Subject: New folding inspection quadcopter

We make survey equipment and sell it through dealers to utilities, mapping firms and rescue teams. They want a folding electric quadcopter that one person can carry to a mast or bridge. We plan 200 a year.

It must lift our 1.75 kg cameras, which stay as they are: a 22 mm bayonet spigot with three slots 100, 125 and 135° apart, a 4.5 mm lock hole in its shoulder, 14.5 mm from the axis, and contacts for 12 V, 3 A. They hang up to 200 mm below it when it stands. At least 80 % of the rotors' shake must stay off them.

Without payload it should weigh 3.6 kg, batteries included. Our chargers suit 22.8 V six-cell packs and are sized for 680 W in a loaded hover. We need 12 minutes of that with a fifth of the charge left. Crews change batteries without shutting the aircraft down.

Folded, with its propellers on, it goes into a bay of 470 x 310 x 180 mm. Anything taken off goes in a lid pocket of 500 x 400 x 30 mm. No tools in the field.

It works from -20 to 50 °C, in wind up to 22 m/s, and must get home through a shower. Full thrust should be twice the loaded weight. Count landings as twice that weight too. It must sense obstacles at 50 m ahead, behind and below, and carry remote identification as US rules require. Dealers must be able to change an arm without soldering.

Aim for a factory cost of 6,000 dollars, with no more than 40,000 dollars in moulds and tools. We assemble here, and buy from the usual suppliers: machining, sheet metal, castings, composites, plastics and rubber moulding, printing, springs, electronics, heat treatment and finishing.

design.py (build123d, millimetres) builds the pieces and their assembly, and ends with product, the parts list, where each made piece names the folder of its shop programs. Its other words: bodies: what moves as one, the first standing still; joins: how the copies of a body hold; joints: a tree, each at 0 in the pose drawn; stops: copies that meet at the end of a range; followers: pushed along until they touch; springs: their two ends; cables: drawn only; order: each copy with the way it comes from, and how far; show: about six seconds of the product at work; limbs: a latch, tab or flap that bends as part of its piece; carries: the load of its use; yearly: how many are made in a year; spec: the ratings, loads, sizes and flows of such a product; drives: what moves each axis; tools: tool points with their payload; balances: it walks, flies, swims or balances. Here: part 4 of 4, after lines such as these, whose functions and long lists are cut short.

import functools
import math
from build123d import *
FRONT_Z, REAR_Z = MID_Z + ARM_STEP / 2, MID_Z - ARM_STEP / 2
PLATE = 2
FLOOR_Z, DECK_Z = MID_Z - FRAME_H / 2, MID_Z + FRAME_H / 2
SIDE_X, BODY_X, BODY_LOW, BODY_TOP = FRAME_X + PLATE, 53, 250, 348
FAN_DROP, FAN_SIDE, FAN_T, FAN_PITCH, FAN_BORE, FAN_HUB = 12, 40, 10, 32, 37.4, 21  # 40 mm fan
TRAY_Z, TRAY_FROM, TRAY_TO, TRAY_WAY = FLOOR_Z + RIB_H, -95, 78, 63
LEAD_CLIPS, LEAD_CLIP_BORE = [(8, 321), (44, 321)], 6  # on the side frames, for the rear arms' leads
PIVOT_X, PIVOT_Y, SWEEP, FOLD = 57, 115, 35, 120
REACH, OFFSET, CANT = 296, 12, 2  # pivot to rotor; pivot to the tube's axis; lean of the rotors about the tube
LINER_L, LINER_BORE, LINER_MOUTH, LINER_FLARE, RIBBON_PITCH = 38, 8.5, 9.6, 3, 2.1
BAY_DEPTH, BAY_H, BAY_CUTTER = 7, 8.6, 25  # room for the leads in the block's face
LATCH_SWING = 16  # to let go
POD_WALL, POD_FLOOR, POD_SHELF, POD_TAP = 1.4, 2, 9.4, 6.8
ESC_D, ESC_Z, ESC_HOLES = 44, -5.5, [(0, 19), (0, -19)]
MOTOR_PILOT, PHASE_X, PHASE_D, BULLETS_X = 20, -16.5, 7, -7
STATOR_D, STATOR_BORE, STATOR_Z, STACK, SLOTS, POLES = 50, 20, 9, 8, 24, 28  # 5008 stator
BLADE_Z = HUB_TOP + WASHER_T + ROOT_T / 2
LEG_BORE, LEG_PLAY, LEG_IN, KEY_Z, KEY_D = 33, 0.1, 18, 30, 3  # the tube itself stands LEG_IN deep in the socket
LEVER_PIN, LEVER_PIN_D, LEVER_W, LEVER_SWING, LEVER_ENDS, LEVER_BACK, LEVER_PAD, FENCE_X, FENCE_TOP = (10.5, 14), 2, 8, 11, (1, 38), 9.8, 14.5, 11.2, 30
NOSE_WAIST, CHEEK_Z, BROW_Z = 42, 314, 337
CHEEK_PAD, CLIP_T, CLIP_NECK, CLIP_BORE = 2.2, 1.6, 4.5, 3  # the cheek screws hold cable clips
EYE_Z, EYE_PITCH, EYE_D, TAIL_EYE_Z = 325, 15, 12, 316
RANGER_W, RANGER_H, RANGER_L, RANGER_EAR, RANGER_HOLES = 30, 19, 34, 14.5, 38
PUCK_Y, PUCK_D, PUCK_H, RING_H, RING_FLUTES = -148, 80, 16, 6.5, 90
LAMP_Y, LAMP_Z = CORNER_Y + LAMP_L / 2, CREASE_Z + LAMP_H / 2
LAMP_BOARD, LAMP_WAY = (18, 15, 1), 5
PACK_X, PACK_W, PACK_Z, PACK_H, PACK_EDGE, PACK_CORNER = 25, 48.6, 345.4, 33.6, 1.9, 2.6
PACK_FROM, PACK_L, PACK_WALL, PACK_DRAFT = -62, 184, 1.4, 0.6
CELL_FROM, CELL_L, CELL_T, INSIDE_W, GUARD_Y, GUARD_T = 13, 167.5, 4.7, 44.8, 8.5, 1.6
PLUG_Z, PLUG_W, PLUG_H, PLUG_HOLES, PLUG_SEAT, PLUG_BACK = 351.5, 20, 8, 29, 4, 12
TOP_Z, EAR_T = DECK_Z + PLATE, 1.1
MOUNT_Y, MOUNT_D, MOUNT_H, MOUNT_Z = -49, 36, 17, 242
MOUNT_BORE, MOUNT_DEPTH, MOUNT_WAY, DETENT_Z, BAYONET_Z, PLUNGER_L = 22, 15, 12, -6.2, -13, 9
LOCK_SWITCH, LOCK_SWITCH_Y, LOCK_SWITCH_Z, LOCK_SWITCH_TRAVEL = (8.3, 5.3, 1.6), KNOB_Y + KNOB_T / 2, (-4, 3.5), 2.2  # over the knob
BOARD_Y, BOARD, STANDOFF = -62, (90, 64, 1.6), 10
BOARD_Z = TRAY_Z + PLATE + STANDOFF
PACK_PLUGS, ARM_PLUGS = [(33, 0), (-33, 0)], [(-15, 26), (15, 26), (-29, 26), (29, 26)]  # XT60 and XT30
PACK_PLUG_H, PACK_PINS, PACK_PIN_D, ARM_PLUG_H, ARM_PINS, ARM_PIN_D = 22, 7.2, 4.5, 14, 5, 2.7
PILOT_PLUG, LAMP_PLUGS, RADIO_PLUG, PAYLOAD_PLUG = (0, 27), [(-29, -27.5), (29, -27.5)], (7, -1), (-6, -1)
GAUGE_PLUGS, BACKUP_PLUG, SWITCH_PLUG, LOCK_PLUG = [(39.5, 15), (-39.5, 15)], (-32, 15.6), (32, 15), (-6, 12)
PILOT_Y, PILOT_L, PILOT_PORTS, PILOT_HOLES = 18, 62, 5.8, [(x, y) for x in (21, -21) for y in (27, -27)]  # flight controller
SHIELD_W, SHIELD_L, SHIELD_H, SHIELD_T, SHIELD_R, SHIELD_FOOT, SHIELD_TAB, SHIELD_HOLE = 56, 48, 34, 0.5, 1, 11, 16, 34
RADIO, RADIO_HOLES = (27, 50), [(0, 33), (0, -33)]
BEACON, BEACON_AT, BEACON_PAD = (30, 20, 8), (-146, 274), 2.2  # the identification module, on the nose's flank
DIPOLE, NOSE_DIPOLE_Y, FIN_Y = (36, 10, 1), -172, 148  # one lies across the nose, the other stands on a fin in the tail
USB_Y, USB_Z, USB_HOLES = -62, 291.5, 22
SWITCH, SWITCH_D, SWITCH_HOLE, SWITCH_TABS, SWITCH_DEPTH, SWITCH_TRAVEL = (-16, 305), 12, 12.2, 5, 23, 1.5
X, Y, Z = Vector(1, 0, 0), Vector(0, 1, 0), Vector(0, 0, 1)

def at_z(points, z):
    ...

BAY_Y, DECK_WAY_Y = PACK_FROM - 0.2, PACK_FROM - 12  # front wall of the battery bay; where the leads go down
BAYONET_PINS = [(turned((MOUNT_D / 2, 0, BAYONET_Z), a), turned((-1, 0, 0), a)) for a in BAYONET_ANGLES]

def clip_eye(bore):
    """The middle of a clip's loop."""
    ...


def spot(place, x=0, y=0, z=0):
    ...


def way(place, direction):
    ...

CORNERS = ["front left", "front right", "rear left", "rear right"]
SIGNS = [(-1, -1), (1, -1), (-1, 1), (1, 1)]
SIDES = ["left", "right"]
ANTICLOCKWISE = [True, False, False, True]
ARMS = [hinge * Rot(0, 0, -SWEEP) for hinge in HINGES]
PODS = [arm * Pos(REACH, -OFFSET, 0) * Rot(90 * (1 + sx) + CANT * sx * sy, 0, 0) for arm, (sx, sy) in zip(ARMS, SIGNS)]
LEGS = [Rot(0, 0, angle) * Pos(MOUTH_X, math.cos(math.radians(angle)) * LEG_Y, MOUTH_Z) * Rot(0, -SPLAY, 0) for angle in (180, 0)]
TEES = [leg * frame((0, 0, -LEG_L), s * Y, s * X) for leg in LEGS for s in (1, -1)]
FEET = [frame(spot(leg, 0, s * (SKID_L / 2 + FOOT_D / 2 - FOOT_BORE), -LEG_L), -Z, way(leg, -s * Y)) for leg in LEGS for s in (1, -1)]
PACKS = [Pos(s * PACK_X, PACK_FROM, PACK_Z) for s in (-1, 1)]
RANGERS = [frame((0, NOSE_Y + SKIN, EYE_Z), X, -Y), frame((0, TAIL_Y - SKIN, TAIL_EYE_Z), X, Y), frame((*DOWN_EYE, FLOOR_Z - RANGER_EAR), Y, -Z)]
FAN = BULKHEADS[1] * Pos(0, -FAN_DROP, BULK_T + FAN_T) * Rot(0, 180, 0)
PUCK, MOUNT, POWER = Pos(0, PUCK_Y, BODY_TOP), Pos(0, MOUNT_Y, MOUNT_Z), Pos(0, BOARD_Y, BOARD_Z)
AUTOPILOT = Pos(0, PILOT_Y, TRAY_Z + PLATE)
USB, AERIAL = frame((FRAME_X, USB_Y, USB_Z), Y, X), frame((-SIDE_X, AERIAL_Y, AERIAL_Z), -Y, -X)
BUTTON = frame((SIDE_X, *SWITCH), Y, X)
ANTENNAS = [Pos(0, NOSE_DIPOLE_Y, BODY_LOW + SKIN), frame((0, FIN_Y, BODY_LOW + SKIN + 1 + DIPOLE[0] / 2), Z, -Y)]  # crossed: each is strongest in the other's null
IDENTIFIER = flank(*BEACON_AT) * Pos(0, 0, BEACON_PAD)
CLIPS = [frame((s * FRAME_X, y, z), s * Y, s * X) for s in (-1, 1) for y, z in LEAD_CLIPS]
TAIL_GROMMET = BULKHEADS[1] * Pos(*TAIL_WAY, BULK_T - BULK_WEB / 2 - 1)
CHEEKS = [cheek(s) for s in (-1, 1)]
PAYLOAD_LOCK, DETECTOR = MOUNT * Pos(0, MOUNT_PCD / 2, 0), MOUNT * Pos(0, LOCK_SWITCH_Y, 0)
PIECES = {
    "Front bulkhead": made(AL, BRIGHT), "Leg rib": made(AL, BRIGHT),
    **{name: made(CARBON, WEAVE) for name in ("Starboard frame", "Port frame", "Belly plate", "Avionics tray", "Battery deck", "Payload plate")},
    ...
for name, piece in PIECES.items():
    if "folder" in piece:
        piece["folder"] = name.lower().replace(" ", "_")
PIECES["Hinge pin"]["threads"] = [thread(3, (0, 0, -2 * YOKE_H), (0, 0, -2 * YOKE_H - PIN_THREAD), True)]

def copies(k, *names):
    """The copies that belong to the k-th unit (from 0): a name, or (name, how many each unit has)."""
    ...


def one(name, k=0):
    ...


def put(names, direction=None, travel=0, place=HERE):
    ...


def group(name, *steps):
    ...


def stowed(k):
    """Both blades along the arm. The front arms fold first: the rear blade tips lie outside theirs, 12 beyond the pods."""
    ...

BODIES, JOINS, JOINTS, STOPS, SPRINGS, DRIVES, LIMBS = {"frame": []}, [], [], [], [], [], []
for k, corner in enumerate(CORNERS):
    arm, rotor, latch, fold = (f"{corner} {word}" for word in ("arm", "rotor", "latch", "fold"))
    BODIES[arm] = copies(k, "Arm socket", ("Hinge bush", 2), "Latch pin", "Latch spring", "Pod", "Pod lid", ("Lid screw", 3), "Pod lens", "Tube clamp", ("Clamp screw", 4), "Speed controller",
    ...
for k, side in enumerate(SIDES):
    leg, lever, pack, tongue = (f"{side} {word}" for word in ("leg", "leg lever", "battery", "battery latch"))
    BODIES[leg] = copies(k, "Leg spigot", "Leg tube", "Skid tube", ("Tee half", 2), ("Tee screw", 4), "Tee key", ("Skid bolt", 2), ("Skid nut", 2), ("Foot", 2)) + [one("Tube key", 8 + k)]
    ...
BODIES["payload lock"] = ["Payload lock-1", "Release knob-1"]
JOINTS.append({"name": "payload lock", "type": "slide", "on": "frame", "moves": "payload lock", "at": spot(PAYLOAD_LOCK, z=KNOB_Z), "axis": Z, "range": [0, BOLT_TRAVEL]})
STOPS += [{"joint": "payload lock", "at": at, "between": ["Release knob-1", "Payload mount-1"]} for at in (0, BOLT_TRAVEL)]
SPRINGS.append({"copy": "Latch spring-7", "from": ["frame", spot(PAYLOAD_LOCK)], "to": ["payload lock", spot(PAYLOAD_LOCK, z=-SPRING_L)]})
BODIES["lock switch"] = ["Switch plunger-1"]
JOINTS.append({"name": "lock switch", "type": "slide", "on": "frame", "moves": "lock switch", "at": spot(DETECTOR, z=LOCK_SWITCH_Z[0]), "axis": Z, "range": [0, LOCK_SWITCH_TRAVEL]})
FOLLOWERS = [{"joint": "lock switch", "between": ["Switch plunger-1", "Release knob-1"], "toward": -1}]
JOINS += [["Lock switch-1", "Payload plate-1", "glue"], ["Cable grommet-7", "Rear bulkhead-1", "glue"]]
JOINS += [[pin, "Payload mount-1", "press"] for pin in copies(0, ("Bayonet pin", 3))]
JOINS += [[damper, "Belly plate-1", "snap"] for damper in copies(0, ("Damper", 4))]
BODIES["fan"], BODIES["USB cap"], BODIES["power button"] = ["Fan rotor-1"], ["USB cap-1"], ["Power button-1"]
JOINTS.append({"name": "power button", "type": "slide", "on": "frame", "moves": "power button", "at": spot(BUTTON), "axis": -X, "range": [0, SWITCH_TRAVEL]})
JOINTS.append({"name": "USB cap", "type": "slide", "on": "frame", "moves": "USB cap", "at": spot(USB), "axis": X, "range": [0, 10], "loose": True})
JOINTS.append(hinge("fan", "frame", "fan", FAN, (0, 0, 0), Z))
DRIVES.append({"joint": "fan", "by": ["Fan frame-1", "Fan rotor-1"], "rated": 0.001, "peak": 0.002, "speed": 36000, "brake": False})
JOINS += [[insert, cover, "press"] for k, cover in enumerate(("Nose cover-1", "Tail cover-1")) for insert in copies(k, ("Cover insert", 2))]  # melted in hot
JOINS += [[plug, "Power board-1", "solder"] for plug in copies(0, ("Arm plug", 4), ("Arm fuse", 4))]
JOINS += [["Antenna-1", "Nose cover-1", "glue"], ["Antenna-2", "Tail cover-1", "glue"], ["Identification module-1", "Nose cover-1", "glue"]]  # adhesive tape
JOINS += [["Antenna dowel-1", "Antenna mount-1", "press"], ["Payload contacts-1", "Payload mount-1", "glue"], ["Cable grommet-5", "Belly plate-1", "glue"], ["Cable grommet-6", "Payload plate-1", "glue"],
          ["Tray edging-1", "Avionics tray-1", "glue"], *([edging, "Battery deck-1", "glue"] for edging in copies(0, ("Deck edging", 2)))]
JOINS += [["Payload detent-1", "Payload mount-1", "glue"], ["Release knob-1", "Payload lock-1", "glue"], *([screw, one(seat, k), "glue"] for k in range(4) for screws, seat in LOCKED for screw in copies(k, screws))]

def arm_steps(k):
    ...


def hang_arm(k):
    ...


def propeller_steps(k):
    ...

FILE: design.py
def end_steps(k):
    """A bulkhead with its yoke, and the nose or tail with its fittings."""
    out, of, name = (2 * k - 1) * Y, functools.partial(copies, k), ("nose", "tail")[k]
    fittings = [put("Antenna-2", -out, 50)]
    fan = [put("Cable grommet-7", out, 5), put(["Fan frame-1", "Fan rotor-1"], out, 15), put(copies(0, ("Fan screw", 4)), out, 20)] * k
    if k == 0:
        fittings = [{"put": ["Antenna-1"], "path": [12 * Z, -80 * out]}, put(["Satellite receiver-1", "Light ring-1"], Z, 10), put(copies(0, ("Puck screw", 3)), -Z, 10),
                    {"put": ["Identification module-1"], "path": [way(IDENTIFIER, 8 * Z), -70 * out]},
                    *(put(one(piece, j), (2 * j - 1) * X, 15) for piece in ("Lamp board", "Side lens") for j in (0, 1)),
                    *(put(one(piece, j), s * Z, 12, CHEEKS[j]) for j in (0, 1) for piece, s in (("Cheek screw", 1), ("Cable clip", -1), ("Cheek nut", -1)))]
    return [
        group(f"{name} yoke", put(one("Yoke plate", 2 * k)), put(of(("Hinge block", 2)), Z, 10), put(copies(2 * k, ("Yoke screw", 4)), -Z, 12), put(one("Yoke plate", 2 * k + 1), Z, 10),
              put(copies(2 * k + 1, ("Yoke screw", 4)), Z, 12), put(of(("Catch pin", 2)), Z, 28)),
        group(name, put(f"{name.capitalize()} cover-1"), put(of(("Cover insert", 2)), (2 * k - 1) * Z, 8), *fittings, put(of("Laser ranger", ("Ranger lens", 2)), -out, 100), put(of(("Ranger screw", 2)), -out, 14)),
        group(f"{name} end", put(("Front bulkhead-1", "Rear bulkhead-1")[k]), put(f"@{name} yoke", out, 10), put(of(("Block screw", 4)), -out, 16), *fan)]


def close_end(k):
    """Nose and tail come off with four screws each, from outside."""
    s = 2 * k - 1
    return [put(("@nose", "@tail")[k], s * Y, 50), put(copies(k, ("Lip screw", 2)), s * Z, 10), put(copies(k, ("Cover screw", 2)), -s * Z, 14)]


def side_steps(k):
    leg, of, side = LEGS[k], functools.partial(copies, k), SIDES[k]
    return [
        group(f"{side} lever", put(of("Leg lever")), put(of("Lock pin"), X, 8, leg)),
        group(f"{side} leg socket", put(of("Leg socket")), put(of("Key pin"), Y, 20)),
        group(f"{side} leg", put(of("Leg tube")), put(of("Leg spigot"), Z, 36, leg), put(one("Tube key", 8 + k), X, 10, leg), put(one("Tee half", 2 * k), X, 10, leg),
              put(of("Tee key"), -X, 18, leg), put(of("Skid tube"), -X, 15, leg), put(one("Tee half", 2 * k + 1), -X, 10, leg),
              *(step for j in (2 * k, 2 * k + 1) for step in (put(copies(j, ("Tee screw", 2), "Skid bolt"), Z, 24, TEES[j]), put(one("Skid nut", j), -Z, 8, TEES[j]))),
              *(put(one("Foot", j), -Z, 18, FEET[j]) for j in (2 * k, 2 * k + 1))),
        group(f"{side} battery", put(of("Battery base")), put(of("Cell pack"), Z, 10), put(of(("Cell pad", 2)), Z, 5), put(of("Protection board"), Z, PACK_H), put(of("Battery case"), Z, PACK_H + 2))]


def stand_leg(k):
    leg = LEGS[k]
    pressed = {"turn": {"at": spot(leg, LEVER_PIN[0], 0, LEVER_PIN[1]), "axis": way(leg, Y), "angle": LEVER_SWING}}
    return [put(f"@{SIDES[k]} leg", -Z, LEG_BORE + 5, leg), put(one("Latch spring", 4 + k), X, 10, leg), put(f"@{SIDES[k]} lever", X, 12, leg) | pressed, put(one("Lever pin", k), Y, 20)]


def every(name, count):
    return copies(0, (name, count))


ORDER = [
    *(step for k in range(4) for step in arm_steps(k)), *end_steps(0), *end_steps(1), *side_steps(0), *side_steps(1),
    group("power board", put("Power board-1"), put(every("Battery plug", 2) + every("Arm plug", 4) + every("Arm fuse", 4), Z, 10)),
    group("tray", put("Avionics tray-1"), put("Tray edging-1", Z, 8), put(every("Standoff", 4), Z, 10), put(copies(0, ("Standoff screw", 4)), -Z, 10), put("@power board", Z, 10), put(copies(1, ("Standoff screw", 4)), Z, 10),
          put("Flight controller-1", Z, 10), put(every("Controller screw", 4), -Z, 10), put("Shield-1", Z, 40), put(every("Shield screw", 2), Z, 10), put(every("Shield nut", 2), -Z, 8)),
    group("port side", put("Port frame-1"), put("USB socket-1", -X, 10), put(every("USB screw", 2), X, 10), put("USB cap-1", X, 10),
          put(["Power switch-1", "Power button-1"], X, 28), put("Switch nut-1", -X, 24)),
    group("starboard side", put("Antenna mount-1"), put("Antenna dowel-1", -X, 10), put("Starboard frame-1", X, 10), put(every("Antenna mount screw", 2), X, 12)),
    group("top cover", put("Top cover-1"), put(every("Socket seal", 2), Y, 10), put(every("Battery socket", 2), Y, 20), put(every("Socket screw", 4), Y, 14)),
    group("deck", put("Battery deck-1"), put(every("Deck edging", 2), Z, 8), put(every("Battery rail", 2), Z, 10), put(every("Rail screw", 6), Z, 12), put(every("Rail nut", 6), -Z, 8),
          put("Deck seal-1", Z, 8), put("@top cover", Z, 20), put(every("Seal screw", 3), -Z, 10)),

    group("payload mount", put("Payload mount-1"), put("Payload contacts-1", -Z, 20), *(put(one("Bayonet pin", j), -Vector(inward), 12) for j, (_, inward) in enumerate(BAYONET_PINS)),
          put("Payload detent-1", -Y, 10), put("Payload lock-1", -Z, 15), put("Latch spring-7", Z, 8), put("Payload plate-1", Z, 8), put("Cable grommet-6", Z, 8), put(every("Mount screw", 4), Z, 10),
          put(["Lock switch-1", "Switch plunger-1"], -Z, 24), put("Release knob-1", Y, 12), put(every("Damper hanger", 4), Z, 8), put(every("Damper screw", 4), -Z, 10)),
    put("Belly plate-1"), put("Cable grommet-5", Z, 8), put(every("Leg rib", 2), Z, 10), put(copies(0, ("Belly screw", 4)), -Z, 12), put(every("Damper", 4), Z, 10),
    put("@payload mount", -Z, 25), put(every("Damper washer", 4), Z, 8), put(copies(1, ("Damper screw", 4)), Z, 12),
    put(copies(2, "Laser ranger", ("Ranger lens", 2)), Z, 25), put(every("Ranger bolt", 2), -Z, 12), put(every("Ranger nut", 2), Z, 25),
    put("Air radio-1", Z, 10), put(every("Radio screw", 2), -Z, 10), put("@tray", Z, 10), put(every("Tray screw", 4), Z, 12),
    put("@nose end", -Y, 20), put("@tail end", Y, 20), put(copies(1, ("Belly screw", 4)), -Z, 12),
    put("@starboard side", -X, 12), put(copies(0, ("Side screw", 6)), -X, 12), put("@port side", X, 15), put(copies(1, ("Side screw", 6)), X, 12),
    *(step for k, s in enumerate((-X, X)) for step in (put(f"@{SIDES[k]} leg socket", s, 10), put(copies(k, ("Leg screw", 4)), s, 16))),
    *(step for k in range(4) for step in hang_arm(k)),
    *(put(one(piece, j), s * Z, 10, clip) for j, clip in enumerate(CLIPS) for piece, s in (("Clip screw", 1), ("Lead clip", -1), ("Clip nut", -1))),
    put("@deck", Z, 60), put(every("Deck screw", 4), Z, 16), *close_end(0), *close_end(1),
    *(step for k in range(2) for step in stand_leg(k)),
    *(put(f"@{side} battery", Y, PACK_L + 80) for side in SIDES), *(step for k in range(4) for step in propeller_steps(k))]


# ---- Cables
# Rails: two packs of 22.8 V (26.1 V full), 60 A each, through an ideal-diode switch each (J1, J2) to the bus: 30 A in a loaded hover, 95 A at the peak.
#   Each pack has its own fuse, and stays dead until its wake blade is grounded (J13, J14); it then starts softly, also when swapped in.
#   The power switch (J12) grounds it, and so does a transistor that the flight controller holds on while armed.
#   Each pack's gauge reports current, charge, cells and temperature by CAN (J13, J14 to J15). The flight controller arms only with the packs within 0.5 V,
#   Bus: J3 to J6, XT30 and 16 AWG, each behind its own 40 A fuse (F6 to F9), to the four 40 A speed controllers, which drive the motors' three phases (16 AWG) and their own navigation LEDs.
#   When the rotors brake and the bus reaches 27.6 V, a timer (U7) turns both switches fully on for 0.5 s, and the packs take the current; a suppressor diode takes the spikes.
#   5 V 3 A (fuse F1, U3): J7 (eight ways, three for each pole) to the flight controller alone, which feeds receiver, three rangers, identification module and fan.
#   5 V 2 A (fuse F3, U5): J15 (seven ways, two for plus; it can't be swapped with J7) to the flight controller's backup input; J8 and J9 to the lamp boards, behind their own fuse F5.
#   12 V 1 A (fuse F4, U6): J10 to the air radio alone.
#   12 V 3 A (fuse F2, U4): J11 to the payload contacts. U4 is enabled through a loop (J16): two contacts that the payload bridges, then the lock switch, which is open while the bolt is lifted.
#     So the contacts are dead when empty and during the twist. The flight controller reads the loop (J15), does not arm with a payload that is listed but not locked, and can pull it low.
# Each speed controller has a signal pair from the flight controller and stops when it falls silent. The pilot's stop switch comes in by the air radio.
# Through each fold the three silicone leads are bonded one above the other into a ribbon, 6.8 high and 2.6 thick, which bends the flat way: radius 12, or 4.6 diameters.
#   It is stuck in the tube with silicone, and lies loose in the flared liner; the 25 mm that folding draws out come from a bow in the body.
# In the pod the arm's leads end in bullet contacts, which pass tube and liner, so that an arm comes off without soldering; their sockets are drawn as one block
# The battery sockets' leads lie in loops of 120 mm or more, and are plugged in with the deck held 60 above the frame.
# Signal and low-power leads have two to eight cores and keyed plugs, and those of nose and tail a service loop; each is drawn as one plain cable
def lead(d, colour, *points):
    """Through points on the frame, or (body, point)."""
    stations = [(p[0], Vector(p[1])) if isinstance(p, tuple) and isinstance(p[0], str) else ("frame", Vector(p)) for p in points]
    legs = [b[1] - a[1] for a, b in zip(stations, stations[1:])]
    ways = [v.normalized() for v in (legs[0], *(a / a.dot(a) + b / b.dot(b) for a, b in zip(legs, legs[1:])), legs[-1])]
    return {"d": d, "finish": f"{colour} rubber", "through": [[body, [round(v, 2) for v in p], [round(v, 3) for v in w]] for (body, p), w in zip(stations, ways)]}


def port(end, j):
    """Out of the j-th socket in the flight controller's front (-1) or rear (1) face."""
    return [spot(AUTOPILOT, (j - 3.5) * PILOT_PORTS, end * (PILOT_L / 2 + out), 6) for out in (-1, 3)]


def fold_run(k, z):
    return [*(spot(ARMS[k], x, -OFFSET, z) for x in (-BAY_DEPTH - LINER_L, -26, -3)), *((f"{CORNERS[k]} arm", spot(ARMS[k], x, -OFFSET, z)) for x in (3, 60))]


def in_pod(k, *points):
    return [(f"{CORNERS[k]} arm", spot(PODS[k], *point)) for point in points]


def arm_run(k, z, tube_y, socket_y):
    """From behind the hinge, through liner, socket and tube, and past the phases to the speed controller."""
    sx, sy = SIGNS[k]
    bend = (sx * 9.5, sy * 91, spot(ARMS[k], z=z).Z)
    return [bend, *fold_run(k, z), *in_pod(k, (-80, tube_y, -4), (-42, tube_y, -4), (-35, tube_y, -4.4), (-22, 0.9 * socket_y, -9.3), (BULLETS_X, socket_y, -9.6))]


def through_clip(k):
    """Forward through the clip behind a cheek."""
    s = 2 * k - 1
    return [(s * 25, -138, EYE_Z), *(spot(CHEEKS[k], *(clip_eye(CLIP_BORE) + (s * along, 0, -CHEEK_PAD))) for along in (4, -4))]


def along_side(k, up):
    """Aft through both clips on a side frame."""
    return [spot(clip, *clip_eye(LEAD_CLIP_BORE)) + (0, along, up) for clip in CLIPS[2 * k:2 * k + 2] for along in (-5, 5)]


def to_tail(dx, dz):
    """Aft through the rear bulkhead's grommet."""
    return [spot(TAIL_GROMMET, z=along) + (dx, 0, dz) for along in (-6, 4)]


BOARD_TOP = BOARD_Z + BOARD[2]
CONTACTS_Z = MOUNT_DEPTH - MOUNT_H
CABLES = []
for k, (sx, sy) in enumerate(SIGNS):
    x, y, top = ARM_PLUGS[k][0], BOARD_Y + ARM_PLUGS[k][1], BOARD_TOP + ARM_PLUG_H
    for colour, s in (("red", 1), ("black", -1)):
        up, across = -sx * sy * s, x + s * ARM_PINS / 2  # up: 1 for the upper lead of the ribbon
        if sy < 0:
            bow = [(across, y + 2, top + 11), (sx * 12 + 2 * s, y - 11, top + 22), (sx * 17 + 2.5 * s, y - 22, top + 14), (sx * 14 + 1.5 * s, y - 38, top + up), (sx * 7.5, -79, top + 3 + 2.5 * up)]
        else:
            bow = [(sx * 31 + 2.5 * s, y + 7, top + 14.5), (sx * 39 + 3 * s, y + 24, top + 12.5 + 2 * up), *along_side(k % 2, 1.35 * up), (sx * 39, 61, 319 + 1.6 * up), (sx * 26, 64 + 0.8 * up, 321 + 1.6 * up),
                   (sx * 14, 64 + 2 * up, 309 + up), (sx * 10, 65 + 2.2 * up, TRAY_Z + 1), (sx * 9.5, 75 + up, REAR_Z + 4 + 2.2 * up)]
        CABLES.append(lead(2.6, colour, (across, y, top), (across, y, top + 4), *bow, *arm_run(k, RIBBON_PITCH * s, 1.4 * s, 6 * s)))
    if sy < 0:
        bow = [(sx * 21, -23, 298), (sx * 23, -23, 321), (sx * 9, -36, 332), (sx * 6.5, -58, 331), (sx * 4, -74, 319), (sx * 7.5, -79, top + 8)]
    else:
        bow = [(sx * 21, 57, 295), (sx * 24, 62, 307), (sx * 14, 77, 309), (sx * 16, 70, 292), (sx * 16, 66, TRAY_Z + 3), (sx * 9.5, 75, REAR_Z + 4)]
    CABLES.append(lead(1.6, "white", *port(sy, 7 * (sx > 0)), *bow, *arm_run(k, 0, 3.7, 9)))
    CABLES += [lead(2.6, "black", *in_pod(k, *((PHASE_X + dx, dy, z) for z in (STATOR_Z - 1.4, -POD_FLOOR, ESC_Z - 1)), (PHASE_X + dx + 2.8, 1.6 * dy, -13), (BULLETS_X, 2.1 * dy, -15.6)))
               for dx, dy in ((-1.6, 0), (0.8, 1.35), (0.8, -1.35))]
for (x, y), gauge in zip(PACK_PLUGS, GAUGE_PLUGS):
    sx, way_y = math.copysign(1, x), DECK_WAY_Y
    loop = [(sx * a, b) for a, b in ((20, -42), (22, -23), (33, -16), (44, -25), (43, -41))]
    for colour, s, z in (("red", 1, 330), ("black", -1, 333.8)):
        start, end = sx * (PACK_X + 3.6 * s), BOARD_Y + y + s * PACK_PINS / 2
        CABLES.append(lead(3.6, colour, (start, way_y, PLUG_Z - PLUG_H / 2), (start, way_y, TOP_Z), (start - sx * 2, way_y + 11, z), *at_z(loop, z), (x + sx * 3, end + 8, z - 1),
                           *((x, end, BOARD_TOP + PACK_PLUG_H + up) for up in (2, 0))))
    CABLES.append(lead(1.6, "blue", (sx * PACK_X, way_y, PLUG_Z - PLUG_H / 2), (sx * PACK_X, way_y, DECK_Z), (sx * 18, -56, 337), (sx * 16, -48, 338), (sx * 22, -30, 337), (sx * 31, -15, 338), (sx * 45, -19, 320), (sx * 39, -39, 316),
                       *(spot(POWER, *gauge, BOARD[2] + up) for up in (8, 0))))  # wake and CAN
CABLES += [lead(3, colour, *((f"{side} battery", spot(pack, s * 17, y, PACK_H / 2)) for y in (CELL_FROM, GUARD_Y + GUARD_T))) for side, pack in zip(SIDES, PACKS) for colour, s in (("red", 1), ("black", -1))]
CABLES += [lead(2, "white", *((f"{side} battery", spot(pack, 17, y, PACK_H - 7)) for y in (CELL_FROM, GUARD_Y + GUARD_T))) for side, pack in zip(SIDES, PACKS)]  # cell taps and thermistor
for s, colour in ((1, "blue"), (-1, "yellow")):
    tab = [spot(BUTTON, s * SWITCH_TABS / 2, 0, -SWITCH_DEPTH - out) for out in (-1, 1)]
    CABLES.append(lead(1, colour, *tab, (22 + s / 2, -23, 310), (22 + s / 2, -34, 315), (27, -43 + s / 2, 313), *(spot(POWER, SWITCH_PLUG[0], SWITCH_PLUG[1] + s / 2, BOARD[2] + up) for up in (8, 0))))
CABLES += [lead(1.4, "grey", spot(POWER, *plug, BOARD[2]), (s * 29, -90, 304), (s * 29, -95, 308), (s * 30, -103, 307), (s * 34, -109, LAMP_Z), (s * NOSE_WAIST, LAMP_Y + LAMP_WAY, LAMP_Z))
           for s, plug in zip((-1, 1), LAMP_PLUGS)]
CABLES += [
    lead(2, "grey", spot(POWER, *PILOT_PLUG, BOARD[2]), (0, -35, 303), (0, -29, 308), (-1, -23.5, 303), (-2.5, -21.5, 296), *port(-1, 3)[::-1]),  # 5 V and pack voltages to the flight controller
    lead(2, "grey", *(spot(POWER, *BACKUP_PLUG, BOARD[2] + up) for up in (0, 8)), (-24, -42, 315), (-20, -31, 315), (-4, -25, 312), (2.9, -22, 298), *port(-1, 4)[::-1]),  # backup 5 V, CAN, armed, payload on
    lead(1.2, "green", *port(1, 1), (-18, 59, 290.5), (-27, 59, 290), (-34, 48, 290), (-SHIELD_HOLE, PILOT_Y + 5, TRAY_Z + PLATE + SHIELD_T)),  # grounds the shield
    lead(2, "grey", *port(-1, 2), (-8.7, -22, 299), (-8, -26, 316), (-4, -44, 332), (0, -100, FRONT_Z), (-6, -124, FRONT_Z), *through_clip(0), (-22, -162, 329), (-8, -155, 335), (0, PUCK_Y, 343), (0, PUCK_Y, BODY_TOP)),  # receiver
    lead(1.6, "grey", *port(-1, 5), (8.7, -22, 299), (8, -26, 316), (4, -44, 329), (3, -100, EYE_Z), (6, -124, EYE_Z), *through_clip(1), (24, -161, 320), (17, -152, 318), (7, -152, 323), spot(RANGERS[0], 3, 0, -RANGER_L)),
    lead(1.6, "grey", *port(1, 3), (-2, 62, 293), (6, 80, 298), (25, 89, 302), *to_tail(-1.5, 2), (25, 119, 309), (12, 125, 315), spot(RANGERS[1], 6, 0, -RANGER_L)),
    lead(1.6, "grey", *port(1, 2), (-11, 57, 289), (-16, 58, 283), spot(RANGERS[2], 10, 3, -RANGER_L)),
    lead(1.6, "grey", *port(-1, 1), (-16, -30, 291), (-22, -60, 290), (-28, -90, 290), (-31, -106, 287), spot(IDENTIFIER, BEACON[0] / 2 + 8, 0, BEACON[2] / 2), spot(IDENTIFIER, BEACON[0] / 2, 0, BEACON[2] / 2)),
    lead(1.6, "grey", *port(1, 4), (4, 57, 288), (11, 58, 279), (RADIO[0] - 6, 58, FLOOR_Z + 15)),
    lead(1.4, "red", *port(1, 5), (7, 58, 294), (4, 68, 301), (10, 80, 303), (27, 88, 305), *to_tail(1.5, 2), (29, 112, 307), spot(FAN, -FAN_SIDE / 2, 0, 2)),
    lead(1.6, "grey", *port(-1, 6), (16, -30, 291), (24, -52, 290), (34, -61, USB_Z), spot(USB, 0, 0, -7)),
    lead(2, "red", spot(POWER, *RADIO_PLUG), (7, -63, 286), (13, -46, 270), (16, -23, 266), (18, 3, 264), (RADIO[0] - 3, RADIO[1] - 39.5, FLOOR_Z + 8)),
    lead(2.6, "red", spot(POWER, *PAYLOAD_PLUG), (-6, -63, 286), (-4, -56, 270), *(spot(MOUNT, -1.5, 0, z) for z in (13, CONTACTS_Z))),
    lead(2.6, "black", (RADIO[0] - 10, RADIO[1] - 39.5, FLOOR_Z + 10), (12, 0, 265), (9, -22, 269), (5, -37, 271), (2, -46.5, 264), *(spot(MOUNT, 1.5, 0, z) for z in (12, CONTACTS_Z))),  # payload video and control
    lead(1, "yellow", spot(POWER, LOCK_PLUG[0] - 0.6, LOCK_PLUG[1]), (-7, -50, 286), (-8, -58, 270), (-2, -55, 261), *(spot(MOUNT, 0, -3, z) for z in (12, CONTACTS_Z))),  # the lock loop: out to the contacts,
    lead(1, "yellow", *(spot(MOUNT, -1, 2.6, z) for z in (CONTACTS_Z, 1)), spot(MOUNT, -1, 7, 5), *(spot(DETECTOR, -1, -LOCK_SWITCH[1] / 2 - out, PLATE + 0.9) for out in (3, 0))),  # on to the switch,
    lead(1, "yellow", *(spot(DETECTOR, 1, -LOCK_SWITCH[1] / 2 - out, PLATE + 0.9) for out in (0, 3)), spot(MOUNT, 1, 7, 5), spot(MOUNT, 0, 3, 12), (-3, -46, 266), (-5, -49, 286),
         spot(POWER, LOCK_PLUG[0] + 0.6, LOCK_PLUG[1])),  # and back
    lead(1.2, "black", (RADIO[0] + 4, RADIO[1] - 39.5, FLOOR_Z + 8), (24, 0, 263), (20, -30, 263), (13, -92, 262), (13, -112, 262), (6, -155, 258), spot(ANTENNAS[0], 4, 0, DIPOLE[2])),
    lead(1.2, "black", (RADIO[0] + 4, RADIO[1] + 34, FLOOR_Z + 15), (31, 85, 283), (30.5, 90, 294), *to_tail(0, -2), (24, 122, 292), (10, 135, 276), spot(ANTENNAS[1], 0, 0, DIPOLE[2]))]


def spin(turns):
    """Diagonal rotors turn the same way; the front shafts point down."""
    return {f"{corner} rotor": 360 * turns * SIGNS[k][1] * (1 if ANTICLOCKWISE[k] else -1) for k, corner in enumerate(CORNERS)}


def pack_and_unpack():
    ready = {name: value for k, corner in enumerate(CORNERS) for name, value in {**stowed(k), f"{corner} latch": LATCH_SWING}.items()}
    front, rear = ([f"{corner} fold" for corner in two] for two in (CORNERS[:2], CORNERS[2:]))
    moves = [ready, dict.fromkeys(front, FOLD), dict.fromkeys(rear, FOLD), dict.fromkeys(rear, 0), dict.fromkeys(front, 0), dict.fromkeys(ready, 0)]
    return [{"move": move, "seconds": 0.65} for move in moves]


product = {
    "name": "Folding inspection quadcopter",
    "yearly": 200,
    "pieces": PIECES, "bodies": BODIES, "joins": JOINS, "joints": JOINTS, "stops": STOPS, "springs": SPRINGS, "followers": FOLLOWERS, "limbs": LIMBS, "drives": DRIVES, "cables": CABLES, "order": ORDER,
    "tools": [{"on": "Payload mount-1", "at": spot(MOUNT, z=-MOUNT_H), "payload_kg": 1.75}],
    "carries": [{"on": ["Payload mount-1"], "newtons": 17}],
    "balances": True,
    "show": [*pack_and_unpack(), {"move": {"power button": SWITCH_TRAVEL}, "seconds": 0.2}, {"light": True, "seconds": 0.2}, {"move": {**spin(5), "fan": 1800}, "seconds": 3, "steady": True}],
    "spec": {"grams": 3600, "volts": 22.8, "watts": 680, "loads": [{"on": one("Propeller hub", k), "newtons": 33, "way": Z, "at": spot(PODS[k], z=BLADE_Z)} for k in range(4)]},
}
